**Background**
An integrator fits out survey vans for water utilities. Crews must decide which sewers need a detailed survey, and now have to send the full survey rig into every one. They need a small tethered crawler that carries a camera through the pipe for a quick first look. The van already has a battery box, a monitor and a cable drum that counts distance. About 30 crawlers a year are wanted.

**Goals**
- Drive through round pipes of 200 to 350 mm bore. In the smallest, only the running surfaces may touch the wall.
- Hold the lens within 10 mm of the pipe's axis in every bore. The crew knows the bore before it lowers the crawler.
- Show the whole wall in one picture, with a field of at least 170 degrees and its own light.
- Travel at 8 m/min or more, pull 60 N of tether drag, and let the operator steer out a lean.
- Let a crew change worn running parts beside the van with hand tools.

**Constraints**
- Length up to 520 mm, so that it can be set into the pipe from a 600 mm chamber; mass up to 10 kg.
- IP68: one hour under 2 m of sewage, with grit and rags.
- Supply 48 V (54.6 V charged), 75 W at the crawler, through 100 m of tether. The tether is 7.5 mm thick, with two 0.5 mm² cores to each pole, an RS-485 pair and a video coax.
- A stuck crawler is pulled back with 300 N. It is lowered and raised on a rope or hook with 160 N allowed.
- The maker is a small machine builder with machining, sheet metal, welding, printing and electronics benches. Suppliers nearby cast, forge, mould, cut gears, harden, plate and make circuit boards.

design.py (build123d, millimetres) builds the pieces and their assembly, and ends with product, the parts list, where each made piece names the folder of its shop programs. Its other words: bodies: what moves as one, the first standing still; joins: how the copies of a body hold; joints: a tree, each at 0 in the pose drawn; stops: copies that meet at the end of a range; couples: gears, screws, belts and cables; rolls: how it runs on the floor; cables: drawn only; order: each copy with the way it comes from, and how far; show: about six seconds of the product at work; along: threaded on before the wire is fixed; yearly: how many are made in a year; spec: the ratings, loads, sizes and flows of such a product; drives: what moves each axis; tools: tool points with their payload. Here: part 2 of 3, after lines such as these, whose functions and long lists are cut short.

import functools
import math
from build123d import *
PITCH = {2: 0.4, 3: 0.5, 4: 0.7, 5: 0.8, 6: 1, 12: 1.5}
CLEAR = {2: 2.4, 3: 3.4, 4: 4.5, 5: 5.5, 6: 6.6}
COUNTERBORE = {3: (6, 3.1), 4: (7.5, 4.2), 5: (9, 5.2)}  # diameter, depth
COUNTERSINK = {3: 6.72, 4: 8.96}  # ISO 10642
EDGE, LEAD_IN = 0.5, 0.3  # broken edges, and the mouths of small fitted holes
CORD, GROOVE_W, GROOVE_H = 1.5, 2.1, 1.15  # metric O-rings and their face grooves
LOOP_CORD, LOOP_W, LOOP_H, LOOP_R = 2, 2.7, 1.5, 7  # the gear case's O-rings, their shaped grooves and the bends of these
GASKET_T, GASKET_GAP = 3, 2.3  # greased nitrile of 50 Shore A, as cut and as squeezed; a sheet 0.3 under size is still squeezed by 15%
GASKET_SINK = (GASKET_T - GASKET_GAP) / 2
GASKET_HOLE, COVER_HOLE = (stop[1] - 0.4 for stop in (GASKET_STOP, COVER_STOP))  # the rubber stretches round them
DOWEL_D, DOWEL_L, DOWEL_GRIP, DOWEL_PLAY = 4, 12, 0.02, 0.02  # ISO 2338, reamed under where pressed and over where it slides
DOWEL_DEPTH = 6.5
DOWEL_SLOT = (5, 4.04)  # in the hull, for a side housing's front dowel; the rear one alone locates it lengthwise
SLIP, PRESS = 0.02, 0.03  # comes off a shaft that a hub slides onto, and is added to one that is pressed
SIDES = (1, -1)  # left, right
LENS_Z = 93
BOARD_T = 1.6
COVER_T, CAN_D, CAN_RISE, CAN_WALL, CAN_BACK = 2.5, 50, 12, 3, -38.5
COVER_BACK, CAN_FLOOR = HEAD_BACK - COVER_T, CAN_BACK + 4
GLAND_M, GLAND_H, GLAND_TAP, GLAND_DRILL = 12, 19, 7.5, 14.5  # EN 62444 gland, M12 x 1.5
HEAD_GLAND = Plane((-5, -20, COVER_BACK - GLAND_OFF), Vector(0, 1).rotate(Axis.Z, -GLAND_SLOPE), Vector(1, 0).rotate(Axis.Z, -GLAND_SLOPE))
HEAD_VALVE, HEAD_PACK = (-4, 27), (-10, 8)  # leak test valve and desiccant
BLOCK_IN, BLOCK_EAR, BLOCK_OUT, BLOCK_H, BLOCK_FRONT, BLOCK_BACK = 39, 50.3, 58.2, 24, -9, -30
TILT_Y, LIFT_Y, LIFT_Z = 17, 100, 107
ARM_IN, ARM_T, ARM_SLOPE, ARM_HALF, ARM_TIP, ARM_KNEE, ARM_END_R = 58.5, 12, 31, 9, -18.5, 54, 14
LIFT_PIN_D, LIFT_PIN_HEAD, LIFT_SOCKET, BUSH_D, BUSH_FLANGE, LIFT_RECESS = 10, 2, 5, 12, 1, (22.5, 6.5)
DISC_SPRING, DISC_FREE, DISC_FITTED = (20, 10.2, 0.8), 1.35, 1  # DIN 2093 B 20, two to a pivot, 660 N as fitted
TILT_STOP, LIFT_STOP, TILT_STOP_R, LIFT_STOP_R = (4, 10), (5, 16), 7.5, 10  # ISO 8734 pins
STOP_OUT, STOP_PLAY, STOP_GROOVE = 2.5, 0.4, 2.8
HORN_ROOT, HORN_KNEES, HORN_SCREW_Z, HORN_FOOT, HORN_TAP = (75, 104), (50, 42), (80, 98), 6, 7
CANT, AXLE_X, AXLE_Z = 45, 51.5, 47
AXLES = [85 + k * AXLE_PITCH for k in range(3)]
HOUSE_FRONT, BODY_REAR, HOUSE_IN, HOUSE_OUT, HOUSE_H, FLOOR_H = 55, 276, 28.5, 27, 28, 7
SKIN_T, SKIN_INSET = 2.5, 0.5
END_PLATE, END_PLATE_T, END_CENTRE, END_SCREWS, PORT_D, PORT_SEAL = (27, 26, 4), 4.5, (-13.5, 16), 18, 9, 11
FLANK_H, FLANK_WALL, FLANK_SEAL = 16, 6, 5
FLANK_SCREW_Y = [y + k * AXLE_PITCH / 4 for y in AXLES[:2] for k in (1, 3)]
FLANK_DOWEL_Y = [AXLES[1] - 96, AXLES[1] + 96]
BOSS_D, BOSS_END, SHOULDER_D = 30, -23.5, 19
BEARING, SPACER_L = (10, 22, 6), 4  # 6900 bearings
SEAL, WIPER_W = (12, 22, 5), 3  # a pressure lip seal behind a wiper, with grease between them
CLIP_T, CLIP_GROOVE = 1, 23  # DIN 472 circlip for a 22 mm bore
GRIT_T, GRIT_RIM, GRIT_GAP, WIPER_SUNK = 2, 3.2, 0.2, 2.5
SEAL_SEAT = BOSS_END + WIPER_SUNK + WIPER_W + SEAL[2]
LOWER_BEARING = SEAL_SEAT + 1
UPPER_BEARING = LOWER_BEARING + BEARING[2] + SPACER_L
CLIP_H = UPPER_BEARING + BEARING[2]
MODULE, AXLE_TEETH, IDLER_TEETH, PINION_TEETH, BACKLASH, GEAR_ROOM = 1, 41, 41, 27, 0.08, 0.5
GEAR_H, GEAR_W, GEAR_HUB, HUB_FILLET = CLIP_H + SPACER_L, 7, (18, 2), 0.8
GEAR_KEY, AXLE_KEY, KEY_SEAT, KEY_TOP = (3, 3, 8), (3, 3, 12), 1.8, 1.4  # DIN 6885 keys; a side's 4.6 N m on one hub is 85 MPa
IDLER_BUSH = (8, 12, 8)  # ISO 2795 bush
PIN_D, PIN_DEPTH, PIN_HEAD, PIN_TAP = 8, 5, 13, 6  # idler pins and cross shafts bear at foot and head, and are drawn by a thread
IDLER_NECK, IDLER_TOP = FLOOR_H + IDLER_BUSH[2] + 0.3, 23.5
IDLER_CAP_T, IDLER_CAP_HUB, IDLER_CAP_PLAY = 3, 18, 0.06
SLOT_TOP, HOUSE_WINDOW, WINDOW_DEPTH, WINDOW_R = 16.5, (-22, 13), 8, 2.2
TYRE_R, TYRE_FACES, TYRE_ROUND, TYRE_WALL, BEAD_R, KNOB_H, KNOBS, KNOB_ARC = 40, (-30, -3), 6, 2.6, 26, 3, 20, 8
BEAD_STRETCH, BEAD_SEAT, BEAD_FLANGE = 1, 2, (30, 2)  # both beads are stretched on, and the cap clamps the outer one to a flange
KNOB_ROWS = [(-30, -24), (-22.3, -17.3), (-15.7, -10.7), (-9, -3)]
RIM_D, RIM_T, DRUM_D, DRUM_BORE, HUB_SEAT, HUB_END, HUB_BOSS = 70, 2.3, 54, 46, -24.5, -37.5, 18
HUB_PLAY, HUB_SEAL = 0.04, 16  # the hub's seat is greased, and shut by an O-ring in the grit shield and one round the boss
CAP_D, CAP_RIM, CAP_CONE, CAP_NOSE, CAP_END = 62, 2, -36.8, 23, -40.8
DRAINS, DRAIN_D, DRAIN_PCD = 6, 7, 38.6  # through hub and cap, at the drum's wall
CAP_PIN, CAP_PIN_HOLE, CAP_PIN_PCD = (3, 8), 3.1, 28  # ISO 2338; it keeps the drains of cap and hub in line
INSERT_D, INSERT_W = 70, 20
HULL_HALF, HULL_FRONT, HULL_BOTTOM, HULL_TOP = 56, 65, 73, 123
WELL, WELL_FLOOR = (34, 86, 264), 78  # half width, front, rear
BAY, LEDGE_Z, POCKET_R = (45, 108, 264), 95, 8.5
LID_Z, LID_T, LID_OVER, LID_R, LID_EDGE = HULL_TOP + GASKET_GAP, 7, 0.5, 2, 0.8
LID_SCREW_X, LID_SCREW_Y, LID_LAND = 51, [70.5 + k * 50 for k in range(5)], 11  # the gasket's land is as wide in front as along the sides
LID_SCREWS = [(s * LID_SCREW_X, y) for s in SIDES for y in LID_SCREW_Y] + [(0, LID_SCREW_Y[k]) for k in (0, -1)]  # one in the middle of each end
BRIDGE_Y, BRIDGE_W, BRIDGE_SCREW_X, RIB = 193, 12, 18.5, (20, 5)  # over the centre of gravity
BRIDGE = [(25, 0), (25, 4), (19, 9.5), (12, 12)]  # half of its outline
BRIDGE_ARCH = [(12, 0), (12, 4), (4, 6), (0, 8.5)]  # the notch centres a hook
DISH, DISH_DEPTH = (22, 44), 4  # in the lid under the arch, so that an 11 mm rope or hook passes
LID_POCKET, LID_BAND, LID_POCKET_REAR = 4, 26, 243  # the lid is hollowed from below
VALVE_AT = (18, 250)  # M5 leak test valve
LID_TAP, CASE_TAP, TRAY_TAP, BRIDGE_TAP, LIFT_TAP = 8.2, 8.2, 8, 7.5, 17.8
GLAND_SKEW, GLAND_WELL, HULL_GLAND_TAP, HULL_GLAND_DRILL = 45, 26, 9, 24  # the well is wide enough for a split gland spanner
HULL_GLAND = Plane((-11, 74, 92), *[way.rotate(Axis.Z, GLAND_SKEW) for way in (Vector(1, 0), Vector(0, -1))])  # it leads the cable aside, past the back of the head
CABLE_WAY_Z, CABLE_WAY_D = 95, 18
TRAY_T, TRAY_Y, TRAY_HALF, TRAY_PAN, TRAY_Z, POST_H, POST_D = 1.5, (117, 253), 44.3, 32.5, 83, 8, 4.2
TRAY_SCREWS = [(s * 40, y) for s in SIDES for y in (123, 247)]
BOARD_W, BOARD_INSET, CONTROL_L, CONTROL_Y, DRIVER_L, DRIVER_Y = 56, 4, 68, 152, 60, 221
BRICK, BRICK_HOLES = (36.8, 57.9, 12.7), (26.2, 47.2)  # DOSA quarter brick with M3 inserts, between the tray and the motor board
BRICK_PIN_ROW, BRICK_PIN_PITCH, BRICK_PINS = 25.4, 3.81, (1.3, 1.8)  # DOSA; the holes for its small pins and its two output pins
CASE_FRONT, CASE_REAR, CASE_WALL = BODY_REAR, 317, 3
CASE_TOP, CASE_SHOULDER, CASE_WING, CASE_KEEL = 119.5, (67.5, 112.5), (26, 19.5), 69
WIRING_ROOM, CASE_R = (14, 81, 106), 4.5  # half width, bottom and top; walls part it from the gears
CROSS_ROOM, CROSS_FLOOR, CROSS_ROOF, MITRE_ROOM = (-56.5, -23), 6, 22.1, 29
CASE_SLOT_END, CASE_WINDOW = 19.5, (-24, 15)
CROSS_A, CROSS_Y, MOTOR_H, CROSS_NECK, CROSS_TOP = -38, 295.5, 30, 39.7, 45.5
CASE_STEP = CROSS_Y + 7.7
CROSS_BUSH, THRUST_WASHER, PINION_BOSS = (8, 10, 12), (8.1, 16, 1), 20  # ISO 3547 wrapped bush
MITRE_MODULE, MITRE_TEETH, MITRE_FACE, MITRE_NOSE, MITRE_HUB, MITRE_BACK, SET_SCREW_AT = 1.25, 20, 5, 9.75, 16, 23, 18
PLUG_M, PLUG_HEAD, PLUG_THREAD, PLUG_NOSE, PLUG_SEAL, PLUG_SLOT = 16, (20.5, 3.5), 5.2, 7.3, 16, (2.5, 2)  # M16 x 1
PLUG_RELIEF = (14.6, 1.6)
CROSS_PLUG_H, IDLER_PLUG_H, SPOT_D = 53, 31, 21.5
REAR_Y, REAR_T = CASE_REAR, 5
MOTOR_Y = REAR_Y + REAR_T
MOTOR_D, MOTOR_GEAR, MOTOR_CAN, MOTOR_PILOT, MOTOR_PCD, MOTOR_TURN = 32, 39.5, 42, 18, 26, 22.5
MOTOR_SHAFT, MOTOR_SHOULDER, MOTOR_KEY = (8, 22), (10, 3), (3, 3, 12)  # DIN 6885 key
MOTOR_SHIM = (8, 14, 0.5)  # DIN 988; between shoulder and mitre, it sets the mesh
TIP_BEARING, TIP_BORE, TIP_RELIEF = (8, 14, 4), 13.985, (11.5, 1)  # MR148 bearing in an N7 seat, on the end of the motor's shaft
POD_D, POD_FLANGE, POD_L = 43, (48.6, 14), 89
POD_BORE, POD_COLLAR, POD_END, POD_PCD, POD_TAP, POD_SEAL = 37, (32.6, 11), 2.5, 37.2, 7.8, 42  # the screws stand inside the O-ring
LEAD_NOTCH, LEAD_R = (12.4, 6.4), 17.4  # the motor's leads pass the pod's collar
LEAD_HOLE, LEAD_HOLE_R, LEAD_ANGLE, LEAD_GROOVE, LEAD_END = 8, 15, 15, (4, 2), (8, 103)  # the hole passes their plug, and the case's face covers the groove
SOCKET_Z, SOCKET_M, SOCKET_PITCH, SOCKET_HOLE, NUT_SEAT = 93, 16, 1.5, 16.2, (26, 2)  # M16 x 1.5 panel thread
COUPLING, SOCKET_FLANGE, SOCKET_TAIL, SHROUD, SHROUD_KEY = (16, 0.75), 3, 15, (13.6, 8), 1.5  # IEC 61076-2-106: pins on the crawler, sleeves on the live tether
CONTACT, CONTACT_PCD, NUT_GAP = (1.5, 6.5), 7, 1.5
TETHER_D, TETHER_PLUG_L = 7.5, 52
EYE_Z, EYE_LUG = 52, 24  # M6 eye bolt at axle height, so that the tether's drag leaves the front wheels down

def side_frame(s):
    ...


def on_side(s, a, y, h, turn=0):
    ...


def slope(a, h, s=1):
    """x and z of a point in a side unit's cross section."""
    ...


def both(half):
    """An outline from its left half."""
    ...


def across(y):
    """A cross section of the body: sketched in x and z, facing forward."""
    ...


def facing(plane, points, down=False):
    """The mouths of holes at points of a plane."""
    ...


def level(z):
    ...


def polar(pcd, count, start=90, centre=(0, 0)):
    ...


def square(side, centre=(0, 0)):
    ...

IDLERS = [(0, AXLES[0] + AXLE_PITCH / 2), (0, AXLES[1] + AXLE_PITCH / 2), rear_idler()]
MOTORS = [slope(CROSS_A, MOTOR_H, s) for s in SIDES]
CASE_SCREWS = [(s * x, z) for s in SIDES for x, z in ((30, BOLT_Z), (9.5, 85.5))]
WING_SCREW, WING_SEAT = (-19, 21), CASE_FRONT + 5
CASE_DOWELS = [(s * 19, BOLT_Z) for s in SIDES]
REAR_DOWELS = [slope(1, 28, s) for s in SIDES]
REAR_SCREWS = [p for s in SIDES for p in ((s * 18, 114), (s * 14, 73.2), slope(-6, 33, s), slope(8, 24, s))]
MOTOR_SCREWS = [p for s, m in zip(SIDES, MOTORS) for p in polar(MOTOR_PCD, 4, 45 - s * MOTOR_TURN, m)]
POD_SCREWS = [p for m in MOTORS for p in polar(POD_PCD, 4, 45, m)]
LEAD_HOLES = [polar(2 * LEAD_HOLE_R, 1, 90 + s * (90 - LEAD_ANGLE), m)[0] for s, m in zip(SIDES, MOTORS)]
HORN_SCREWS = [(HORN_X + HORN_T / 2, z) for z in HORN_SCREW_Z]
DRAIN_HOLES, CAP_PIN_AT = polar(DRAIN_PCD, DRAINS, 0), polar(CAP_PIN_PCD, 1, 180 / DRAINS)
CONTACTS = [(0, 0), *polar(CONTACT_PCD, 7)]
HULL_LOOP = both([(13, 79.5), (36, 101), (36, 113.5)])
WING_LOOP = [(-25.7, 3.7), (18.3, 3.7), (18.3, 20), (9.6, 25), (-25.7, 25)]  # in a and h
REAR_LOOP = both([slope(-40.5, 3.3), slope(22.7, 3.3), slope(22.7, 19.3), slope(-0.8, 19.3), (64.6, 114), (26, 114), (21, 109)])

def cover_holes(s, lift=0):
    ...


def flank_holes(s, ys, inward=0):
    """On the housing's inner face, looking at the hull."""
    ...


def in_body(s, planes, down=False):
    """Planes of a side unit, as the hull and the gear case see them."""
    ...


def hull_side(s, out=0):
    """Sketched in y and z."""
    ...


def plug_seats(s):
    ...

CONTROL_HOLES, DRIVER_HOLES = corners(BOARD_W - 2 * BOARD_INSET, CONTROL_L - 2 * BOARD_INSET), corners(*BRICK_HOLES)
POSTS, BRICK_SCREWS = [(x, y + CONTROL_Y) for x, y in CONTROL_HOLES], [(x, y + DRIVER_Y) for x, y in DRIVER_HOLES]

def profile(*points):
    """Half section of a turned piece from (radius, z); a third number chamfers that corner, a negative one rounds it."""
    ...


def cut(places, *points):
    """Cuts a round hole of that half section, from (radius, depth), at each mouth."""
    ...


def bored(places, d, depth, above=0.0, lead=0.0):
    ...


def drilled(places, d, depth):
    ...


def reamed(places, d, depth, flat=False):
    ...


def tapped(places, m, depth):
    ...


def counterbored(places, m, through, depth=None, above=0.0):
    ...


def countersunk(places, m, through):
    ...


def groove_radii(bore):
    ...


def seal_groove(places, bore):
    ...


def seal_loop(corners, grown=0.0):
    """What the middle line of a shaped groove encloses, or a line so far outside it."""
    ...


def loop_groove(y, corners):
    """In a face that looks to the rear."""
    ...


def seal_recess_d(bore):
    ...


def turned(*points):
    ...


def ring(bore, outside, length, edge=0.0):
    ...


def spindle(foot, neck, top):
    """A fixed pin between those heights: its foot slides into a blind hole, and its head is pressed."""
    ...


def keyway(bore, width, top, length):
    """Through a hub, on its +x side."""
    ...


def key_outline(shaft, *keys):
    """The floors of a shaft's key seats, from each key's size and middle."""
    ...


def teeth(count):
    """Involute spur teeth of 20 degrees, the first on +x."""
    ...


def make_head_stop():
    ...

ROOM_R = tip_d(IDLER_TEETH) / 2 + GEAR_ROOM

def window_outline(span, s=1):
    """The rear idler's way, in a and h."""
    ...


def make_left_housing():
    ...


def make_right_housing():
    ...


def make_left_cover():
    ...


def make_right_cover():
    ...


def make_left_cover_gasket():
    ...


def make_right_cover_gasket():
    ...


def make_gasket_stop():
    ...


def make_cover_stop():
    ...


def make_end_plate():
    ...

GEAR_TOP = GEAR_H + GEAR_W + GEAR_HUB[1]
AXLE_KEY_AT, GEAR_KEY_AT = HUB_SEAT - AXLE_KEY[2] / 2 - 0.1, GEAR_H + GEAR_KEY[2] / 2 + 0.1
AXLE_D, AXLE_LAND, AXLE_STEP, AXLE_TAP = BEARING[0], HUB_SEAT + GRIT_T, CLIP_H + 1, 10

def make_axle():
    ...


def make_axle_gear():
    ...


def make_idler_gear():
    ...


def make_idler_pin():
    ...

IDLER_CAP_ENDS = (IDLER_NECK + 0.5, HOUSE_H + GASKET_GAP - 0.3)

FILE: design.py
def make_idler_cap():  # its rim steadies a front idler's pin in the gear room, and the cover keeps it in
    (low, high), rim, hub = IDLER_CAP_ENDS, ROOM_R - IDLER_CAP_PLAY / 2, IDLER_CAP_HUB / 2
    return turned((PIN_HEAD / 2, low, LEAD_IN), (rim, low, 0.3), (rim, low + IDLER_CAP_T, 0.3), (hub, low + IDLER_CAP_T, -HUB_FILLET), (hub, high, EDGE), (CLEAR[4] / 2, high),
                  (CLEAR[4] / 2, IDLER_TOP), (PIN_HEAD / 2, IDLER_TOP))


def make_inner_spacer():
    return ring(AXLE_D + 0.1, 13, SPACER_L, 0.2)


def make_outer_spacer():
    return ring(SHOULDER_D, BEARING[1] - 0.1, SPACER_L, 0.2)


def make_grit_shield():  # bedded on the axle in sealant and clamped behind the hub, it turns in the mouth of the seal's bore
    bore, recess, outside = AXLE_D / 2 + 0.02, SEAL[0] / 2 + 0.5, SEAL[1] / 2 - GRIT_GAP
    with BuildPart() as shield:
        revolve(profile((bore, 0), (outside, 0), (outside, GRIT_RIM, 0.2), (recess, GRIT_RIM), (recess, GRIT_T), (bore, GRIT_T)), Axis.Z)
        seal_groove(facing(Plane.XY, [(0, 0)], down=True), HUB_SEAL)
    return shield.part


def make_hub():
    (outer, inner), (flange, thick), boss, drum = TYRE_FACES, BEAD_FLANGE, HUB_BOSS / 2 - 0.05, DRUM_D / 2
    clamp, seat = outer + BEAD_SEAT, inner - TYRE_WALL
    with BuildPart() as hub:
        revolve(profile((AXLE_D / 2, HUB_END), (boss, HUB_END, EDGE), (boss, outer), (BEAD_R, outer), (BEAD_R, clamp), (flange, clamp, EDGE), (flange, clamp + thick), (drum, clamp + thick),
                        (drum, seat), (BEAD_R, seat), (BEAD_R, inner), (RIM_D / 2, inner), (RIM_D / 2, inner + RIM_T, EDGE), (DRUM_BORE / 2, inner + RIM_T, EDGE),
                        (DRUM_BORE / 2, HUB_SEAT), (AXLE_D / 2, HUB_SEAT, 0.3)), Axis.Z)
        keyway(AXLE_D, AXLE_KEY[0], KEY_TOP, -HUB_END)
        bored(facing(level(HUB_SEAT), DRAIN_HOLES), DRAIN_D, HUB_SEAT - outer)
        bored(facing(level(outer), CAP_PIN_AT, down=True), CAP_PIN[0] - DOWEL_GRIP, HUB_SEAT - outer, lead=LEAD_IN)
    return hub.part


def make_wheel_cap():  # its screw's head is bedded in sealant
    face, nose, recess, seal = TYRE_FACES[0], CAP_NOSE / 2, HUB_BOSS / 2, groove_radii(HUB_BOSS)[1]
    with BuildPart() as cap:
        revolve(profile((0, CAP_END), (nose, CAP_END, -2), (nose, CAP_CONE), (CAP_D / 2, face - CAP_RIM), (CAP_D / 2, face), (seal, face), (seal, face - GROOVE_H),
                        (recess, face - GROOVE_H, 0.2), (recess, HUB_END), (0, HUB_END)), Axis.Z)
        countersunk(facing(level(CAP_END), [(0, 0)], down=True), 4, HUB_END - CAP_END)
        for points, d in ((DRAIN_HOLES, DRAIN_D), (CAP_PIN_AT, CAP_PIN_HOLE)):
            bored(facing(level(face), points), d, face - CAP_END)
    return cap.part


def tyre_section(radius, inset, corner, bead=BEAD_R - BEAD_STRETCH):
    low, high = TYRE_FACES[0] + inset, TYRE_FACES[1] - inset
    return profile((bead, low), (radius, low, -corner), (radius, high, -corner), (bead, high))


@functools.cache
def tyre_body():
    """Carcass and knobs, before the air chamber is taken out."""
    carcass, tread = TYRE_R - KNOB_H, tyre_section(TYRE_R, 0, TYRE_ROUND)
    with BuildPart() as tyre:
        revolve(tyre_section(carcass, 0, TYRE_ROUND - 1), Axis.Z)
        for k, (low, high) in enumerate(KNOB_ROWS):
            row = tread & profile((carcass - 4, low), (TYRE_R + 1, low), (TYRE_R + 1, high), (carcass - 4, high))
            with PolarLocations(0, KNOBS, k % 2 * 180 / KNOBS - KNOB_ARC / 2):
                add(Solid.revolve(row.face(), KNOB_ARC, Axis.Z))
    return tyre.part


def tyre_chamber(bead=BEAD_R):
    return tyre_section(TYRE_R - KNOB_H - TYRE_WALL, TYRE_WALL, TYRE_ROUND - 1 - TYRE_WALL, bead)


def make_tyre():
    with BuildPart() as tyre:
        add(tyre_body())
        revolve(tyre_chamber(BEAD_R - 2 * BEAD_STRETCH), Axis.Z, mode=Mode.SUBTRACT)
    return tyre.part


def make_tyre_insert():  # firm closed-cell foam, 0.35 MPa at a quarter's squeeze, keeps rims and covers off the pipe
    return ring(DRUM_D, INSERT_D, INSERT_W)


# ================================================================ hull and lid
TILT_STOP_DEPTH, LIFT_STOP_DEPTH = (face + pin[1] - ARM_IN - STOP_OUT for face, pin in ((BLOCK_OUT, TILT_STOP), (HULL_HALF, LIFT_STOP)))
FLANK_RISE = slope(-HOUSE_IN, 0)[1] - slope(-HOUSE_IN, 0)[0]  # z less x, all along the flank
FLANK = [(HULL_BOTTOM - FLANK_RISE, HULL_BOTTOM), (HULL_HALF, HULL_HALF + FLANK_RISE)]


def pocket_outline(half, front, rear):
    with BuildSketch() as pocket:
        with Locations((0, (front + rear) / 2)):
            RectangleRounded(2 * half, rear - front, POCKET_R)
    return pocket.sketch


def hull_mouth():
    with BuildSketch() as mouth:
        add(pocket_outline(*WELL))
        add(pocket_outline(*BAY))
    return mouth.sketch


def hull_plan(over=0):
    with BuildSketch() as plan:
        with Locations((0, (HULL_FRONT - over + BODY_REAR) / 2)):
            Rectangle(2 * (HULL_HALF + over), BODY_REAR - HULL_FRONT + over)
        if over:
            fillet(plan.vertices(), LID_R)
    return plan.sketch


def dowel_slot(mouth):
    with BuildSketch(mouth) as slot:
        SlotOverall(*DOWEL_SLOT)
    return slot.sketch


def make_hull():
    with BuildPart() as hull:
        with BuildSketch(across(BODY_REAR)):
            Polygon(*both([*FLANK, (HULL_HALF, HULL_TOP)]), align=None)
        extrude(amount=BODY_REAR - HULL_FRONT, dir=(0, -1, 0))
        for floor, pocket in ((WELL_FLOOR, WELL), (LEDGE_Z, BAY)):
            extrude(level(floor) * pocket_outline(*pocket), HULL_TOP, (0, 0, 1), mode=Mode.SUBTRACT)
        tapped(facing(level(HULL_TOP), LID_SCREWS), 4, LID_TAP)
        tapped(facing(level(LEDGE_Z), TRAY_SCREWS), 4, TRAY_TAP)
        for s in SIDES:
            counterbored(in_body(s, flank_holes(s, FLANK_SCREW_Y, FLANK_WALL)), 4, FLANK_WALL, 0, above=16)
            front, rear = in_body(s, flank_holes(s, FLANK_DOWEL_Y), down=True)
            extrude(dowel_slot(front), DOWEL_DEPTH, -front.z_dir, mode=Mode.SUBTRACT)
            chamfer(hull.edges(Select.LAST).group_by(Axis(front.origin, front.z_dir))[-1], LEAD_IN)
            reamed([rear], DOWEL_D + DOWEL_PLAY, DOWEL_DEPTH)
            pivot = facing(hull_side(s), [(LIFT_Y, LIFT_Z)], down=s < 0)
            tapped(pivot, 5, LIFT_TAP)
            bored(pivot, LIFT_PIN_D, LIFT_SOCKET, lead=LEAD_IN)
            reamed(facing(hull_side(s), [(LIFT_Y - LIFT_STOP_R, LIFT_Z)], down=s < 0), LIFT_STOP[0] - DOWEL_GRIP, LIFT_STOP_DEPTH)
        bored([HULL_GLAND], GLAND_WELL, 0, above=GLAND_WELL)
        bored([HULL_GLAND], GLAND_M, HULL_GLAND_TAP)
        drilled([HULL_GLAND], GLAND_M - PITCH[GLAND_M], HULL_GLAND_DRILL)
        tapped(facing(across(HULL_FRONT), HORN_SCREWS), 3, HORN_TAP)
        bored(facing(across(BODY_REAR), [(0, CABLE_WAY_Z)], down=True), CABLE_WAY_D, BODY_REAR - WELL[2])
        tapped(facing(across(BODY_REAR), CASE_SCREWS, down=True), 4, CASE_TAP)
        reamed(facing(across(BODY_REAR), CASE_DOWELS, down=True), DOWEL_D - DOWEL_GRIP, DOWEL_DEPTH)
        loop_groove(BODY_REAR, HULL_LOOP)
    return hull.part


def make_lid_gasket():
    with BuildPart() as gasket:
        with BuildSketch():
            add(hull_plan())
            add(pocket_outline(BAY[0], HULL_FRONT + LID_LAND, BAY[2]), mode=Mode.SUBTRACT)
            with Locations(*LID_SCREWS):
                Circle(GASKET_HOLE / 2, mode=Mode.SUBTRACT)
        extrude(amount=GASKET_T)
    return gasket.part


BRIDGE_SCREWS = [(s * BRIDGE_SCREW_X, BRIDGE_Y) for s in SIDES]
RIB_HALF = BAY[0] - 0.2


def rib_outline():  # the rib centres the lid and takes the bridge's screws
    with BuildSketch() as rib:
        with Locations((0, BRIDGE_Y)):
            RectangleRounded(2 * RIB_HALF, RIB[0], 4)
    return rib.sketch


def lid_pockets():
    with BuildSketch() as pockets:
        for half, front, _ in (WELL, BAY):
            add(pocket_outline(half, front, BRIDGE_Y - LID_BAND))
        add(pocket_outline(BAY[0], BRIDGE_Y + LID_BAND, LID_POCKET_REAR))
    return pockets.sketch


def dish_outline():
    return pocket_outline(DISH[0] / 2, BRIDGE_Y - DISH[1] / 2, BRIDGE_Y + DISH[1] / 2)


def make_lid():
    with BuildPart() as lid:
        extrude(hull_plan(LID_OVER), LID_T, (0, 0, 1))
        chamfer(lid.faces().sort_by(Axis.Z)[-1].edges(), LID_EDGE)
        extrude(rib_outline(), -RIB[1])
        extrude(lid_pockets(), LID_POCKET, (0, 0, 1), mode=Mode.SUBTRACT)
        extrude(level(LID_T) * dish_outline(), DISH_DEPTH, (0, 0, -1), mode=Mode.SUBTRACT)
        counterbored(facing(level(LID_T), LID_SCREWS), 4, LID_T)
        tapped(facing(level(LID_T), BRIDGE_SCREWS), 4, BRIDGE_TAP)
        bored(facing(level(LID_T), [VALVE_AT]), 5, LID_T)
    return lid.part


BRIDGE_FOOT = 3.8  # under the heads of its screws


def bridge_section():
    with BuildSketch(Plane.XZ) as section:
        Polygon(*both(BRIDGE), align=None)
        Polygon(*both(BRIDGE_ARCH), align=None, mode=Mode.SUBTRACT)
        fillet([v for v in section.vertices() if any(math.dist((abs(v.X), v.Y), p) < 1e-3 for p in BRIDGE_ARCH[1::2])], 2.2)
    return section.sketch


def make_lifting_bridge():
    top = BRIDGE[-1][1]
    with BuildPart() as bridge:
        extrude(bridge_section(), BRIDGE_W / 2, both=True)
        counterbored(facing(level(top), [(x, 0) for x, _ in BRIDGE_SCREWS]), 4, top, top - BRIDGE_FOOT)
    return bridge.part


def tray_section():
    """Left half of the tray's underside."""
    return [(TRAY_PAN, TRAY_Z), (TRAY_PAN, LEDGE_Z), (TRAY_HALF, LEDGE_Z)]


def make_tray():
    under = tray_section()
    over = [(x - TRAY_T * (k < 2), z + TRAY_T) for k, (x, z) in enumerate(under)]
    with BuildPart() as tray:
        with BuildSketch(across(TRAY_Y[1])) as section:
            Polygon(*both([*under, *over[::-1]]), align=None)
            for bends, r in (((under[0], over[1]), 2 * TRAY_T), ((under[1], over[0]), TRAY_T)):
                fillet([v for v in section.vertices() if any(math.dist((abs(v.X), v.Y), p) < 1e-3 for p in bends)], r)
        extrude(amount=TRAY_Y[1] - TRAY_Y[0], dir=(0, -1, 0))
        bored(facing(level(LEDGE_Z + TRAY_T), TRAY_SCREWS), CLEAR[4], TRAY_T)
        for points, d in ((POSTS, POST_D), (BRICK_SCREWS, CLEAR[3])):
            bored(facing(level(TRAY_Z + TRAY_T), points), d, TRAY_T)
    return tray.part


def bare_board(length, holes):
    with BuildPart() as board:
        with BuildSketch():
            RectangleRounded(BOARD_W, length, 2)
            with Locations(*holes):
                Circle(1.6, mode=Mode.SUBTRACT)
        extrude(amount=BOARD_T)
    return board.part


def make_control_board():
    return bare_board(CONTROL_L, CONTROL_HOLES)


def make_motor_board():
    with BuildPart() as board:
        add(bare_board(DRIVER_L, DRIVER_HOLES))
        bored(facing(level(BOARD_T), [(s * 2 * BRICK_PIN_PITCH, -BRICK_PIN_ROW) for s in SIDES]), BRICK_PINS[1], BOARD_T)
    return board.part


# ================================================================ gear case and motor pods
def case_outline():
    keel = sum(slope(0, 0)) - CASE_KEEL
    with BuildSketch() as outline:
        Polygon(*both([(keel, CASE_KEEL), slope(CASE_WING[0], 0), slope(*CASE_WING), CASE_SHOULDER, (HULL_HALF, CASE_TOP)]), align=None)
        fillet([v for v in outline.vertices() if abs(abs(v.X) - keel) < 1e-3], 8.5)
    return outline.sketch


def wiring_room():
    half, low, high = WIRING_ROOM
    with BuildSketch() as room:
        with Locations((0, (low + high) / 2)):
            RectangleRounded(2 * half, high - low, CASE_R)
    return room.sketch


def case_rooms():
    """The idler slots, and the rooms of the pinions and cross mitres."""
    spans = [((CROSS_A - CASE_R, CASE_SLOT_END), FLOOR_H, SLOT_TOP), (CROSS_ROOM, CROSS_FLOOR, CROSS_ROOF)]
    with BuildSketch() as rooms:
        for s in SIDES:
            for (start, end), low, high in spans:
                with Locations(Location(slope((start + end) / 2, (low + high) / 2, s), -s * CANT)):
                    RectangleRounded(end - start, high - low, CASE_R)
    return rooms.sketch


def mitre_rooms():
    with BuildSketch() as rooms:
        with Locations(*MOTORS):
            Circle(MITRE_ROOM / 2)
    return rooms.sketch


def case_windows():
    return [Location(slope(0, 0, s), -s * CANT) * window_outline(CASE_WINDOW, s) for s in SIDES]


WING_SCREWS = [slope(*WING_SCREW, s) for s in SIDES]
CASE_FLOOR = CASE_FRONT + CASE_WALL
PLUG_TAP, PLUG_DRILL = PLUG_THREAD + 1, PLUG_THREAD + 2.5
REAR_DOWEL_DEPTH = DOWEL_L - REAR_T + 0.5
TIP_SEAT = MOTOR_Y - MOTOR_SHAFT[1]
CROSS_END = CROSS_FLOOR - PIN_DEPTH
CROSS_FOOT = CROSS_END - 0.2


def make_gear_case():
    rear, length = across(CASE_REAR), CASE_REAR - CASE_FRONT
    with BuildPart() as case:
        extrude(rear * case_outline(), length, (0, -1, 0))
        for floor, rooms in ((CASE_FLOOR, wiring_room()), (CASE_FLOOR, case_rooms()), (CASE_STEP, mitre_rooms())):
            extrude(rear * rooms, CASE_REAR - floor, (0, -1, 0), mode=Mode.SUBTRACT)
        bored(facing(across(CASE_STEP), MOTORS, down=True), TIP_BORE, CASE_STEP - TIP_SEAT, lead=LEAD_IN)
        bored(facing(across(TIP_SEAT), MOTORS, down=True), *TIP_RELIEF)
        for window in case_windows():
            extrude(across(CASE_FLOOR) * window, CASE_WALL, (0, -1, 0), mode=Mode.SUBTRACT)
        bored(facing(across(CASE_FRONT), [(0, CABLE_WAY_Z)]), CABLE_WAY_D, CASE_WALL)
        counterbored(facing(rear, CASE_SCREWS, down=True), 4, length, CASE_REAR - CASE_FLOOR)
        counterbored(facing(rear, WING_SCREWS, down=True), 3, length, CASE_REAR - WING_SEAT)
        tapped(facing(rear, REAR_SCREWS, down=True), 4, CASE_TAP)
        loop_groove(CASE_REAR, REAR_LOOP)
        reamed(facing(rear, REAR_DOWELS, down=True), DOWEL_D + DOWEL_PLAY, REAR_DOWEL_DEPTH)
        reamed(facing(across(CASE_FRONT), CASE_DOWELS), DOWEL_D + DOWEL_PLAY, DOWEL_DEPTH)
        for s in SIDES:
            cross, idler = plug_seats(s)
            for seat, depth in ((cross, CROSS_PLUG_H - CROSS_NECK), (idler, IDLER_PLUG_H - SLOT_TOP + 1)):
                seal, bore = seal_recess_d(PLUG_SEAL) / 2, PIN_HEAD / 2
                cut([seat], (0, -20), (SPOT_D / 2, -20), (SPOT_D / 2, 0), (seal, 0), (seal, GROOVE_H), (PLUG_M / 2, GROOVE_H), (PLUG_M / 2, PLUG_TAP), (PLUG_M / 2 - 0.5, PLUG_TAP),
                    (PLUG_M / 2 - 0.5, PLUG_DRILL), (bore, PLUG_DRILL), (bore, depth), (0, depth))
            reamed([cross.offset(CROSS_NECK - CROSS_PLUG_H)], PIN_D, CROSS_NECK - CROSS_END, flat=True)
            reamed([idler.offset(FLOOR_H - IDLER_PLUG_H)], PIN_D, PIN_DEPTH, flat=True)
    return case.part


def plate_outline():
    with BuildSketch() as outline:
        add(case_outline())
        with Locations((0, (EYE_Z + SOCKET_Z) / 2)):
            SlotCenterToCenter(SOCKET_Z - EYE_Z, EYE_LUG, rotation=90)
        fillet([v for v in outline.vertices() if math.dist((abs(v.X), v.Y), (EYE_LUG / 2, CASE_KEEL)) < 1e-3], POCKET_R)
    return outline.sketch


def lead_line(s, x):
    """x and z of a motor's lead groove, so far from the middle."""
    (hole_x, hole_z), (end_x, end_z) = LEAD_HOLES[0], LEAD_END
    return s * x, end_z + (hole_z - end_z) * (x - end_x) / (hole_x - end_x)


def lead_grooves():
    with BuildSketch() as grooves:
        for s, hole in zip(SIDES, LEAD_HOLES):
            SlotCenterPoint(lead_line(s, (s * hole[0] + LEAD_END[0]) / 2), hole, LEAD_GROOVE[0])
    return grooves.sketch


def make_rear_plate():
    inside = across(REAR_Y)
    with BuildPart() as plate:
        extrude(inside * plate_outline(), REAR_T, (0, 1, 0))
        countersunk(facing(across(MOTOR_Y), REAR_SCREWS, down=True), 4, REAR_T)
        countersunk(facing(inside, MOTOR_SCREWS + POD_SCREWS), 3, REAR_T)
        bored(facing(across(MOTOR_Y), MOTORS, down=True), MOTOR_PILOT, REAR_T, lead=EDGE)
        bored(facing(inside, REAR_DOWELS), DOWEL_D - DOWEL_GRIP, REAR_T, lead=LEAD_IN)
        for points, d in ((LEAD_HOLES, LEAD_HOLE), ([(0, EYE_Z)], CLEAR[6]), ([(0, SOCKET_Z)], SOCKET_HOLE)):
            bored(facing(inside, points), d, REAR_T)
        bored(facing(inside, [(0, SOCKET_Z)]), *NUT_SEAT)
        extrude(inside * lead_grooves(), LEAD_GROOVE[1], (0, 1, 0), mode=Mode.SUBTRACT)
    return plate.part


def lead_notch():
    with BuildSketch() as notch:
        with Locations((-MOTOR_D / 2, 0)):
            SlotOverall(*LEAD_NOTCH, rotation=90)
    return notch.sketch


def make_motor_pod():
    (flange, high), (throat, collar), r = POD_FLANGE, POD_COLLAR, POD_D / 2
    with BuildPart() as pod:
        revolve(profile((throat / 2, 0), (flange / 2, 0), (flange / 2, high, 1), (r, high), (r, POD_L, -2), (0, POD_L), (0, POD_L - POD_END), (POD_BORE / 2, POD_L - POD_END),
                        (POD_BORE / 2, collar), (throat / 2, collar)), Axis.Z)
        seal_groove(facing(Plane.XY, [(0, 0)], down=True), POD_SEAL)
        extrude(lead_notch(), collar, (0, 0, 1), mode=Mode.SUBTRACT)
        tapped(facing(Plane.XY, polar(POD_PCD, 4, 45), down=True), 3, POD_TAP)
    return pod.part


def make_cross_shaft():  # it stands still, and the cross mitre turns on it
    return spindle(CROSS_FOOT, CROSS_NECK, CROSS_TOP)


PINION_LOW = MOTOR_H - MITRE_BACK - GEAR_H


def make_pinion():  # pressed on the cross mitre's hub, flush with its back, where it holds 30 N m
    with BuildPart() as pinion:
        extrude(teeth(PINION_TEETH), GEAR_W, (0, 0, 1))
        Cylinder(PINION_BOSS / 2, -PINION_LOW, align=(Align.CENTER, Align.CENTER, Align.MAX))
        bored([level(GEAR_W)], MITRE_HUB, GEAR_W - PINION_LOW, lead=LEAD_IN)
    return pinion.part

def mitre(bore, hub):
    """A straight mitre gear with its apex at the origin and its first tooth on +x."""
    cone = MITRE_MODULE * MITRE_TEETH / math.sqrt(2)
    pitch = math.pi / 4
    base = math.asin(math.sin(pitch) * math.cos(math.radians(20)))
    tip, root = pitch + math.atan(MITRE_MODULE / cone), pitch - math.atan(1.25 * MITRE_MODULE / cone)
    unwound = lambda f: math.acos(math.cos(f) / math.cos(base)) / math.sin(base) - math.acos(math.tan(base) / math.tan(f)) if f > base else 0
    half = lambda f: math.pi / (2 * MITRE_TEETH) - 0.004 + unwound(pitch) - unwound(f)
    flank = [root, base, (base + pitch) / 2, pitch, (pitch + tip) / 2, tip]
    rays = [(math.tan(f), 2 * math.pi * k / MITRE_TEETH + way * half(f)) for k in range(MITRE_TEETH) for way in (-1, 1) for f in flank[::-way]]
    section = lambda z: Wire.make_polygon([(z * r * math.cos(t), z * r * math.sin(t), -z) for r, t in rays])
    corner = lambda distance, f: (distance / math.cos(f - pitch) * math.sin(f), -distance / math.cos(f - pitch) * math.cos(f))
    toe, heel, foot = corner(cone - MITRE_FACE, root - 0.005), corner(cone, root - 0.02), corner(cone, root - 0.02)[1]
    with BuildPart() as gear:
        add(Solid.make_loft([section(6), section(16)], ruled=True))
        revolve(profile((0, -MITRE_NOSE), (toe[0], -MITRE_NOSE), corner(cone - MITRE_FACE, tip + 0.02), corner(cone, tip + 0.02), heel, (0, foot)), Axis.Z, mode=Mode.INTERSECT)
        revolve(profile((0, foot), (hub / 2, foot), (hub / 2, -MITRE_BACK, 0.3), (0, -MITRE_BACK)), Axis.Z)
        bored([Plane.XY], bore, MITRE_BACK)
    return gear.part


def make_cross_mitre():
    return mitre(CROSS_BUSH[1], MITRE_HUB + PRESS)


SET_SCREW = Plane((0, MITRE_HUB / 2, -SET_SCREW_AT), z_dir=(0, 1, 0))


def make_motor_mitre():
    with BuildPart() as gear:
        add(mitre(MOTOR_SHAFT[0], MITRE_HUB))
        keyway(MOTOR_SHAFT[0], MOTOR_KEY[0], KEY_TOP, MITRE_BACK)
        bored([SET_SCREW], 4, MITRE_HUB / 2)
    return gear.part


def make_case_plug():  # its nose keeps the pin under it in place
    (head, high), (relief, run_out), nose = PLUG_HEAD, PLUG_RELIEF, PIN_HEAD / 2 - 0.15
    with BuildPart() as plug:
        revolve(profile((0, -PLUG_NOSE), (nose, -PLUG_NOSE), (nose, -PLUG_THREAD), (PLUG_M / 2, -PLUG_THREAD, 0.7), (PLUG_M / 2, -run_out), (relief / 2, -run_out), (relief / 2, 0),
                        (head / 2, 0), (head / 2, high, -2), (0, high)), Axis.Z)
        with Locations((0, 0, high)):
            Box(head, PLUG_SLOT[0], 2 * PLUG_SLOT[1], mode=Mode.SUBTRACT)
    return plug.part


# ================================================================ bought parts
def screw(m, length, head, socket, top):
    """A socket screw with its head's half section, key size and top."""
    with BuildPart() as piece:
        revolve(profile((0, -length), (m / 2, -length, 0.11 * m), *head, (0, top)), Axis.Z)
        with BuildSketch(level(top)):
            RegularPolygon(socket / 2, 6, major_radius=False)
        extrude(amount=-0.45 * m, mode=Mode.SUBTRACT)
    return piece.part


@functools.cache
def make_cap_screw(m, length):
    r = {2: 3.8, 3: 5.5, 4: 7, 5: 8.5}[m] / 2
    return screw(m, length, [(m / 2, 0), (r, 0), (r, m, 0.1 * m)], {2: 1.5, 3: 2.5, 4: 3, 5: 4}[m], m)


@functools.cache
def make_sunk_screw(m, length):
    return screw(m, length, [(m / 2, (m - COUNTERSINK[m]) / 2), (COUNTERSINK[m] / 2, 0)], {3: 2, 4: 2.5}[m], 0)


@functools.cache
def make_button_screw(m, length):
    head = [(0.5, 0), (0.95, 0), (0.95, 0.1), (0.84, 0.28), (0.64, 0.45), (0.42, 0.55)]
    return screw(m, length, [(r * m, z * m) for r, z in head], {3: 2, 4: 2.5}[m], 0.55 * m)


def make_set_screw():
    return screw(4, 4, [(2, 0)], 2, 0)


@functools.cache
def make_dowel(d, length):
    return turned((0, 0), (d / 2, 0, 0.1 * d), (d / 2, length, 0.1 * d), (0, length))


@functools.cache
def make_o_ring(bore):
    with BuildPart() as o_ring:
        Torus((bore + CORD) / 2, CORD / 2)
    return o_ring.part


def make_laid_o_ring(corners):
    """As it lies in its shaped groove."""
    path = seal_loop(corners).wire()
    with BuildPart() as o_ring:
        with BuildSketch(Plane(path @ 0, z_dir=path % 0)):
            Circle(LOOP_CORD / 2)
        sweep(path=path)
    return o_ring.part


def make_inner_ring(size, shoulder):
    return ring(size[0], shoulder, size[2])


def make_outer_ring(size, shoulder):
    """With its cage and seals, which lie under the faces."""
    seal, lip, outer, width = shoulder / 2 + 0.25, size[1] / 2 - 0.13 * (size[1] - size[0]), size[1] / 2, size[2]
    return turned((seal, 0.3), (lip, 0.3), (lip, 0), (outer, 0, 0.2), (outer, width, 0.2), (lip, width), (lip, width - 0.3), (seal, width - 0.3))


def make_shaft_seal():
    r, depth, w = SEAL[0] / 2, (SEAL[1] - SEAL[0]) / 2, SEAL[2]
    case = [(0.93, 0), (1, 0.1), (1, 0.9), (0.93, 1), (0.76, 1), (0.72, 0.95), (0.72, 0.28)]
    lip = [(0.3, 0.28), (0.25, 0.42), (0.4, 0.6), (0.36, 0.88), (0.23, 0.95), (0, 0.72), (0.08, 0.28), (0.08, 0)]
    return turned(*[(r + u * depth, v * w) for u, v in case + lip])


def make_wiper():
    r, depth = SEAL[0] / 2, (SEAL[1] - SEAL[0]) / 2
    section = [(0, 0), (0.1, 0), (0.3, 0.2), (0.7, 0.2), (0.7, 0), (1, 0), (1, 0.9), (0.93, 1), (0.76, 1), (0.76, 0.55), (0.24, 0.55), (0, 0.17)]
    return turned(*[(r + u * depth, v * WIPER_W) for u, v in section])


def make_circlip():
    outer = CLIP_GROOVE / 2
    with BuildPart() as clip:
        with BuildSketch():
            Circle(outer)
            with Locations((0, -0.5)):
                Circle(outer - 2, mode=Mode.SUBTRACT)
            with GridLocations(9, 1, 2, 1), Locations((0, -8.3)):
                Circle(2.1)  # lugs
                Circle(1, mode=Mode.SUBTRACT)
            Rectangle(5.1, 2 * outer, align=(Align.CENTER, Align.MAX), mode=Mode.SUBTRACT)
            Circle(outer, mode=Mode.INTERSECT)
        extrude(amount=CLIP_T)
    return clip.part


def make_key(size):
    with BuildPart() as key:
        with BuildSketch():
            SlotOverall(size[2], size[0])
        extrude(amount=size[1])
    return key.part


def hexagon(flats, low, high):
    with BuildSketch(level(low)) as flat:
        RegularPolygon(flats / 2, 6, major_radius=False)
    extrude(flat.sketch, high - low)


def make_gland():
    with BuildPart() as gland:
        revolve(profile((0, -6), (6, -6, 0.7), (6, 0), (5.8, 0), (5.8, 12), (6.7, 12), (6.7, GLAND_H, -2.5), (0, GLAND_H)), Axis.Z)
        hexagon(14, 0, 4.6)
        hexagon(14, 5.6, 12.2)
        bored([level(GLAND_H)], 5.2, GLAND_H + 6)
    return gland.part


def make_valve():
    with BuildPart() as valve:
        revolve(profile((0, -5), (2.5, -5, 0.4), (2.5, 0), (2, 0), (2, 8, 0.6), (0, 8)), Axis.Z)
        hexagon(8, 0, 2)
    return valve.part


def make_tow_eye():
    with BuildPart() as eye:
        revolve(profile((0, -13), (3, -13, 0.6), (3, 0), (10, 0), (10, 2.7), (2.2, 6), (0, 6)), Axis.Z)
        with Locations(Location((0, 0, 18), (90, 0, 0))):
            Torus(14, 4)
    return eye.part


def nut(m, flats, high, collar=0):
    with BuildPart() as piece:
        hexagon(flats, 0, high)
        if collar:
            revolve(profile((0, high), (0.47 * flats, high), (0.47 * flats, high + collar, 0.7), (0, high + collar)), Axis.Z)
        bored([level(high + collar)], m, high + collar)
    return piece.part


def make_eye_nut():
    return nut(6, 10, 5.2, collar=1.8)


def make_socket_nut():
    return nut(SOCKET_M, 19, 3)


def make_tether_socket():
    panel, coupling, bore, top = SOCKET_M / 2, COUPLING[0] / 2, SHROUD[0] / 2, SOCKET_FLANGE + SHROUD[1]
    with BuildPart() as socket:
        revolve(profile((0, -SOCKET_TAIL), (panel, -SOCKET_TAIL, 0.7), (panel, 0), (10, 0), (10, SOCKET_FLANGE, 0.4), (coupling, SOCKET_FLANGE), (coupling, top, EDGE), (bore, top),
                        (bore, SOCKET_FLANGE), (0, SOCKET_FLANGE)), Axis.Z)
        with BuildSketch(level(SOCKET_FLANGE)):
            with Locations(*CONTACTS):
                Circle(CONTACT[0] / 2)
            with Locations((0, -bore)):
                Rectangle(SHROUD_KEY, SHROUD_KEY)
        extrude(amount=CONTACT[1])
    return socket.part


def make_tether_plug():  # with its coupling nut
    insert, coupling, cable, end = SHROUD[0] / 2 - 0.1, COUPLING[0] / 2, TETHER_D / 2, TETHER_PLUG_L
    with BuildPart() as plug:
        revolve(profile((0, 0), (insert, 0, 0.4), (insert, SHROUD[1]), (coupling, SHROUD[1]), (coupling, NUT_GAP), (10, NUT_GAP, 0.4), (10, 17, 0.4), (8, 17), (8, 18), (9.5, 18, 0.4),
                        (9.5, end - 10, 0.4), (8.7, end - 10), (8.7, end, -3), (cable, end), (cable, end - 12), (0, end - 12)), Axis.Z)
        with BuildSketch():
            with Locations(*CONTACTS):
                Circle(CONTACT[0] / 2)
            with Locations((0, -SHROUD[0] / 2)):
                Rectangle(SHROUD_KEY + 0.2, SHROUD_KEY + 0.2)
        extrude(amount=CONTACT[1] + 0.5, mode=Mode.SUBTRACT)
    return plug.part


def make_gear_motor():
    r, end = MOTOR_D / 2, -MOTOR_GEAR - MOTOR_CAN
    with BuildPart() as motor:
        revolve(profile((0, end - 1.5), (5, end - 1.5), (5, end), (r - 0.1, end, -1), (r - 0.1, -MOTOR_GEAR - 1), (r - 0.6, -MOTOR_GEAR - 1), (r - 0.6, -MOTOR_GEAR), (r, -MOTOR_GEAR), (r, 0, 0.4),
                        (MOTOR_PILOT / 2 - 0.02, 0), (MOTOR_PILOT / 2 - 0.02, 2.5), (0, 2.5)), Axis.Z)
        bored([level(2.5)], MOTOR_SHOULDER[0] + 0.1, 9.5)
        bored(facing(Plane.XY, polar(MOTOR_PCD, 4, 45)), 3, 7)
        with Locations((0, 9, end - 1.5), (0, -9, end - 1.5)):
            Box(3, 0.5, 4)  # terminals
    return motor.part


MOTOR_KEY_AT = MOTOR_SHOULDER[1] + MOTOR_SHIM[2] + 0.5 + MOTOR_KEY[2] / 2


def make_motor_shaft():
    (d, length), (shoulder, high) = MOTOR_SHAFT, MOTOR_SHOULDER
    with BuildPart() as shaft:
        revolve(profile((0, -7), (shoulder / 2, -7), (shoulder / 2, high), ((d - SLIP) / 2, high), ((d - SLIP) / 2, length, 0.4), (0, length)), Axis.Z)
        extrude(key_outline(d, (MOTOR_KEY, MOTOR_KEY_AT)), KEY_SEAT, mode=Mode.SUBTRACT)
    return shaft.part


def make_converter():  # its eight pins are soldered into the motor board
    with BuildPart() as converter:
        with BuildSketch():
            RectangleRounded(*BRICK[:2], 1.5)
            with Locations(*DRIVER_HOLES):
                Circle(1.5, mode=Mode.SUBTRACT)
        extrude(amount=BRICK[2])
    return converter.part


def make_disc_spring():
    (outside, bore, t), high = DISC_SPRING, DISC_FREE
    return turned((outside / 2, 0), (outside / 2, t), (bore / 2, high), (bore / 2, high - t))


def make_desiccant():
    with BuildPart() as pack:
        Box(24, 16, 5, align=(Align.CENTER, Align.CENTER, Align.MIN))
        fillet(pack.edges().group_by(Axis.Z)[-1], 2)
    return pack.part


# ================================================================ where the pieces go
HEAD = Location((0, 0, LENS_Z), (90, 0, 0))
FLIP = Location((0, 0, 0), (180, 0, 0))
WHEELS = [(s, y) for s in SIDES for y in AXLES]
GEAR_TURN = 90  # the axle gears and front idlers have a tooth on the line of centres


def on_head(z, x=0, y=0):
    return HEAD * Location((x, y, z))


def at_holes(frame, planes, sunk=0):
    return [frame * p.offset(-sunk).location for p in planes]


def in_housings(planes_of, sunk=0):
    return [place for s in SIDES for place in at_holes(side_frame(s), planes_of(s), sunk)]


def on_arm(s):
    along = Vector(0, 1, 0).rotate(Axis.X, ARM_SLOPE)
    return Plane((s * ARM_IN, TILT_Y, LENS_Z), along, (1, 0, 0)).location


def sideways(s, x, y, z):
    return Plane((s * x, y, z), (0, 1, 0), (s, 0, 0)).location


def on_axles(h, turn=GEAR_TURN):
    return [on_side(s, 0, y, h, turn) for s, y in WHEELS]


def meshed(s, first, first_teeth, first_turn, second, second_teeth):
    """The turn at which a gear's teeth fall between those of its neighbour."""
    line = math.degrees(math.atan2(second[1] - first[1], s * (second[0] - first[0])))
    return line + 180 - 180 / second_teeth - (first_turn - line) * first_teeth / second_teeth


def idler_turns(s):
    return [GEAR_TURN, GEAR_TURN, meshed(s, (0, AXLES[2]), AXLE_TEETH, GEAR_TURN, IDLERS[2], IDLER_TEETH)]


def on_idlers(h):
    return [on_side(s, a, y, h, turn) for s in SIDES for (a, y), turn in zip(IDLERS, idler_turns(s))]


def cross_turn(s):
    return meshed(s, IDLERS[2], IDLER_TEETH, idler_turns(s)[2], (CROSS_A, CROSS_Y), PINION_TEETH)


def on_cross(h):
    return [on_side(s, CROSS_A, CROSS_Y, h, cross_turn(s)) for s in SIDES]


def on_motor_shaft(back):
    """So far behind the apex of the mitres."""
    return [on_side(s, CROSS_A, CROSS_Y + back, MOTOR_H) * Location((0, 0, 0), (90, 0, 0)) * Location((0, 0, 0), (0, 0, 180 / MITRE_TEETH - cross_turn(s))) for s in SIDES]


def key_in(shaft):
    return Location((shaft / 2 - KEY_SEAT, 0, 0), (0, 90, 0))


def in_section(y, points, down=False):
    return at_holes(Location(), facing(across(y), points, down))


def on_motors(turns, down=False):
    return [place * Location((0, 0, 0), (0, 0, turn)) for place, turn in zip(in_section(MOTOR_Y, MOTORS, down), turns)]


def end_plates(lift=0):
    return in_housings(lambda s: facing(across(HOUSE_FRONT - lift), [(s * END_CENTRE[0], END_CENTRE[1])]))


PLUGS = [seat.location for s in SIDES for seat in plug_seats(s)]
SEATED = GROOVE_H / 2  # an O-ring's middle under the face
BRICK_Z = TRAY_Z + TRAY_T
CONTROL_Z, DRIVER_Z = TRAY_Z + POST_H, BRICK_Z + BRICK[2]
WING_SEALS = [side_frame(s) * across(BODY_REAR - LOOP_H / 2).location * Location((0, 0, 0), (0, turn, 0)) for s, turn in zip(SIDES, (0, 180))]

if __name__ == "__main__":
    m3x8, m4x10, m4x14 = make_cap_screw(3, 8), make_cap_screw(4, 10), make_cap_screw(4, 14)
    dowel, gland, desiccant, m3x6 = make_dowel(DOWEL_D, DOWEL_L), make_gland(), make_desiccant(), make_button_screw(3, 6)

    def copies(piece, places):
        return [place * piece for place in places]

    assembly = Compound(children=[
        Location() * make_hull(),  # Hull-1
        Location((0, 0, HULL_TOP - GASKET_SINK)) * make_lid_gasket(),  # Lid gasket-1
        *copies(make_gasket_stop(), at_holes(Location(), facing(level(HULL_TOP), LID_SCREWS))),  # Gasket stop
        Location((0, 0, LID_Z)) * make_lid(),  # Lid-1
        *copies(make_cap_screw(4, 12), at_holes(Location(), facing(level(LID_Z + LID_T), LID_SCREWS), COUNTERBORE[4][1])),  # Lid screw
        Location((0, BRIDGE_Y, LID_Z + LID_T)) * make_lifting_bridge(),  # Lifting bridge-1
        *copies(m4x10, at_holes(Location(), facing(level(LID_Z + LID_T + BRIDGE_FOOT), BRIDGE_SCREWS))),  # Bridge screw
        *copies(make_valve(), [Location((*VALVE_AT, LID_Z + LID_T)), on_head(CAN_BACK, *HEAD_VALVE) * FLIP]),  # Test valve
        Location() * make_head_stop(),  # Head stop-1
        *copies(make_cap_screw(3, 12), in_section(HULL_FRONT - HORN_FOOT, HORN_SCREWS)),  # Head stop screw
        Location() * make_tray(),  # Tray-1
        *copies(make_button_screw(4, 8), at_holes(Location(), facing(level(LEDGE_Z + TRAY_T), TRAY_SCREWS))),  # Tray screw
        *copies(ring(3, POST_D, POST_H), at_holes(Location(), facing(level(TRAY_Z), POSTS))),  # Board post
        Location((0, CONTROL_Y, CONTROL_Z)) * make_control_board(),  # Control board-1
        Location((0, DRIVER_Y, BRICK_Z)) * make_converter(),  # Converter-1
        *copies(m3x6, at_holes(Location(), facing(level(TRAY_Z), BRICK_SCREWS, down=True))),  # Converter screw
        Location((0, DRIVER_Y, DRIVER_Z)) * make_motor_board(),  # Motor board-1
        *copies(m3x6, at_holes(Location(), facing(level(CONTROL_Z + BOARD_T), POSTS) + facing(level(DRIVER_Z + BOARD_T), BRICK_SCREWS))),  # Board screw
        *copies(gland, [HULL_GLAND.location, HEAD * HEAD_GLAND.location]),  # Cable gland
        *copies(desiccant, [Location((-18, 100, WELL_FLOOR)), on_head(CAN_FLOOR, *HEAD_PACK) * Location((0, 0, 0), (0, 0, 90))]),  # Desiccant pack

        side_frame(1) * make_left_housing(),  # Left housing-1
        side_frame(-1) * make_right_housing(),  # Right housing-1
        side_frame(1) * make_left_cover_gasket(),  # Left cover gasket-1
        side_frame(-1) * make_right_cover_gasket(),  # Right cover gasket-1
        *copies(make_cover_stop(), in_housings(cover_holes)),  # Cover stop
        side_frame(1) * make_left_cover(),  # Left cover-1
        side_frame(-1) * make_right_cover(),  # Right cover-1
        *copies(make_button_screw(3, 10), in_housings(lambda s: cover_holes(s, GASKET_GAP + SKIN_T))),  # Cover screw
        *copies(make_end_plate(), end_plates()),  # End plate
        *copies(make_o_ring(PORT_SEAL), end_plates(SEATED)),  # Port O-ring
        *copies(make_cap_screw(3, 6), [p for plate in end_plates(END_PLATE_T) for p in at_holes(plate, facing(Plane.XY, square(END_SCREWS)), COUNTERBORE[3][1])]),  # End plate screw
        *copies(m4x14, in_housings(lambda s: flank_holes(s, FLANK_SCREW_Y, FLANK_WALL))),  # Flank screw
        *copies(make_o_ring(FLANK_SEAL), in_housings(lambda s: flank_holes(s, FLANK_SCREW_Y), SEATED)),  # Flank O-ring
        *copies(dowel, in_housings(lambda s: flank_holes(s, FLANK_DOWEL_Y), DOWEL_L / 2)),  # Flank dowel
        *copies(make_outer_ring(BEARING, 13.8), on_axles(LOWER_BEARING) + on_axles(UPPER_BEARING)),  # Axle bearing outer
        *copies(make_inner_ring(BEARING, 13.8), on_axles(LOWER_BEARING) + on_axles(UPPER_BEARING)),  # Axle bearing inner
        *copies(make_outer_spacer(), on_axles(UPPER_BEARING - SPACER_L)),  # Outer spacer
        *copies(make_inner_spacer(), on_axles(UPPER_BEARING - SPACER_L) + on_axles(CLIP_H)),  # Inner spacer
        *copies(make_circlip(), on_axles(CLIP_H)),  # Circlip
        *copies(make_shaft_seal(), [place * FLIP for place in on_axles(SEAL_SEAT)]),  # Shaft seal
        *copies(make_wiper(), on_axles(BOSS_END + WIPER_SUNK)),  # Wiper
        *copies(make_grit_shield(), on_axles(HUB_SEAT)),  # Grit shield
        *copies(make_o_ring(HUB_SEAL), on_axles(HUB_SEAT + SEATED)),  # Hub O-ring
        *copies(make_axle(), on_axles(0)),  # Axle
        *copies(make_key(AXLE_KEY), [place * key_in(AXLE_D) for place in on_axles(AXLE_KEY_AT)]),  # Axle key
        *copies(make_key(GEAR_KEY), [place * key_in(AXLE_D) for place in on_axles(GEAR_KEY_AT)]),  # Gear key
        *copies(make_axle_gear(), on_axles(GEAR_H)),  # Axle gear
        *copies(ring(4.3, 16, 1.2), on_axles(GEAR_TOP)),  # Gear washer
        *copies(m4x10, on_axles(GEAR_TOP + 1.2)),  # Gear screw
        *copies(make_hub(), on_axles(0)),  # Hub
        *copies(make_dowel(*CAP_PIN), [place * Location(CAP_PIN_AT[0]) for place in on_axles(TYRE_FACES[0] - CAP_PIN[1] / 2)]),  # Cap pin
        *copies(make_tyre(), on_axles(0, 0)),  # Tyre
        *copies(make_tyre_insert(), on_axles(TYRE_FACES[1] - TYRE_WALL - INSERT_W - 0.2)),  # Tyre insert
        *copies(make_o_ring(HUB_BOSS), on_axles(TYRE_FACES[0] - SEATED)),  # Cap O-ring
        *copies(make_wheel_cap(), on_axles(0)),  # Wheel cap
        *copies(make_sunk_screw(4, 12), [place * FLIP for place in on_axles(CAP_END)]),  # Wheel screw
        *copies(make_idler_gear(), on_idlers(GEAR_H)),  # Idler gear
        *copies(ring(*IDLER_BUSH, 0.4), on_idlers(FLOOR_H + 0.1)),  # Idler bush
        *copies(make_idler_pin(), on_idlers(0)),  # Idler pin
        *copies(make_idler_cap(), [on_side(s, a, y, 0) for s in SIDES for a, y in IDLERS[:2]]),  # Idler cap

        across(BODY_REAR - LOOP_H / 2).location * make_laid_o_ring(HULL_LOOP),  # Hull O-ring-1
        *copies(make_laid_o_ring(WING_LOOP), WING_SEALS),  # Wing O-ring
        Location() * make_gear_case(),  # Gear case-1
        *copies(dowel, in_section(BODY_REAR + DOWEL_L / 2, CASE_DOWELS)),  # Case dowel
        *copies(m4x10, in_section(CASE_FLOOR, CASE_SCREWS, down=True)),  # Case screw
        *copies(make_cap_screw(3, 10), in_section(WING_SEAT, WING_SCREWS, down=True)),  # Wing screw
        *copies(make_cross_shaft(), on_cross(0)),  # Cross shaft
        *copies(ring(*THRUST_WASHER), on_cross(CROSS_FLOOR)),  # Thrust washer
        *copies(make_pinion(), on_cross(GEAR_H)),  # Pinion
        *copies(make_cross_mitre(), on_cross(MOTOR_H)),  # Cross mitre
        *copies(ring(*CROSS_BUSH, 0.3), on_cross(MOTOR_H - MITRE_BACK + 0.5)),  # Cross bush
        *copies(make_outer_ring(TIP_BEARING, 9.5), in_section(TIP_SEAT, MOTORS, down=True)),  # Tip bearing outer
        *copies(make_inner_ring(TIP_BEARING, 9.5), in_section(TIP_SEAT, MOTORS, down=True)),  # Tip bearing inner
        *copies(make_case_plug(), PLUGS),  # Case plug
        *copies(make_o_ring(PLUG_SEAL), [place * Location((0, 0, -SEATED)) for place in PLUGS]),  # Plug O-ring
        across(CASE_REAR - LOOP_H / 2).location * make_laid_o_ring(REAR_LOOP),  # Rear O-ring-1
        Location() * make_rear_plate(),  # Rear plate-1
        *copies(dowel, in_section(MOTOR_Y, REAR_DOWELS)),  # Rear dowel
        *copies(make_sunk_screw(4, 12), in_section(MOTOR_Y, REAR_SCREWS, down=True)),  # Rear screw
        *copies(make_gear_motor(), on_motors((-MOTOR_TURN, MOTOR_TURN))),  # Gear motor
        *copies(make_motor_shaft(), on_motor_shaft(MOTOR_Y - CROSS_Y)),  # Motor shaft
        *copies(ring(*MOTOR_SHIM), on_motor_shaft(MITRE_BACK + MOTOR_SHIM[2])),  # Motor shim
        *copies(make_key(MOTOR_KEY), [place * key_in(MOTOR_SHAFT[0]) for place in on_motor_shaft(MOTOR_Y - CROSS_Y - MOTOR_KEY_AT)]),  # Motor key
        *copies(make_motor_mitre(), on_motor_shaft(0)),  # Motor mitre
        *copies(make_set_screw(), [place * SET_SCREW.offset(-SLIP / 2).location for place in on_motor_shaft(0)]),  # Set screw
        *copies(make_sunk_screw(3, 10), in_section(REAR_Y, MOTOR_SCREWS)),  # Motor screw
        *copies(make_o_ring(POD_SEAL), in_section(MOTOR_Y + SEATED, MOTORS)),  # Pod O-ring
        *copies(make_motor_pod(), on_motors((0, 180), down=True)),  # Motor pod
        *copies(make_sunk_screw(3, 12), in_section(REAR_Y, POD_SCREWS)),  # Pod screw
        *copies(make_tether_socket(), in_section(MOTOR_Y, [(0, SOCKET_Z)], down=True)),  # Tether socket
        *copies(make_socket_nut(), in_section(REAR_Y + NUT_SEAT[1], [(0, SOCKET_Z)])),  # Socket nut
        *copies(make_tether_plug(), in_section(MOTOR_Y + SOCKET_FLANGE, [(0, SOCKET_Z)], down=True)),  # Tether plug
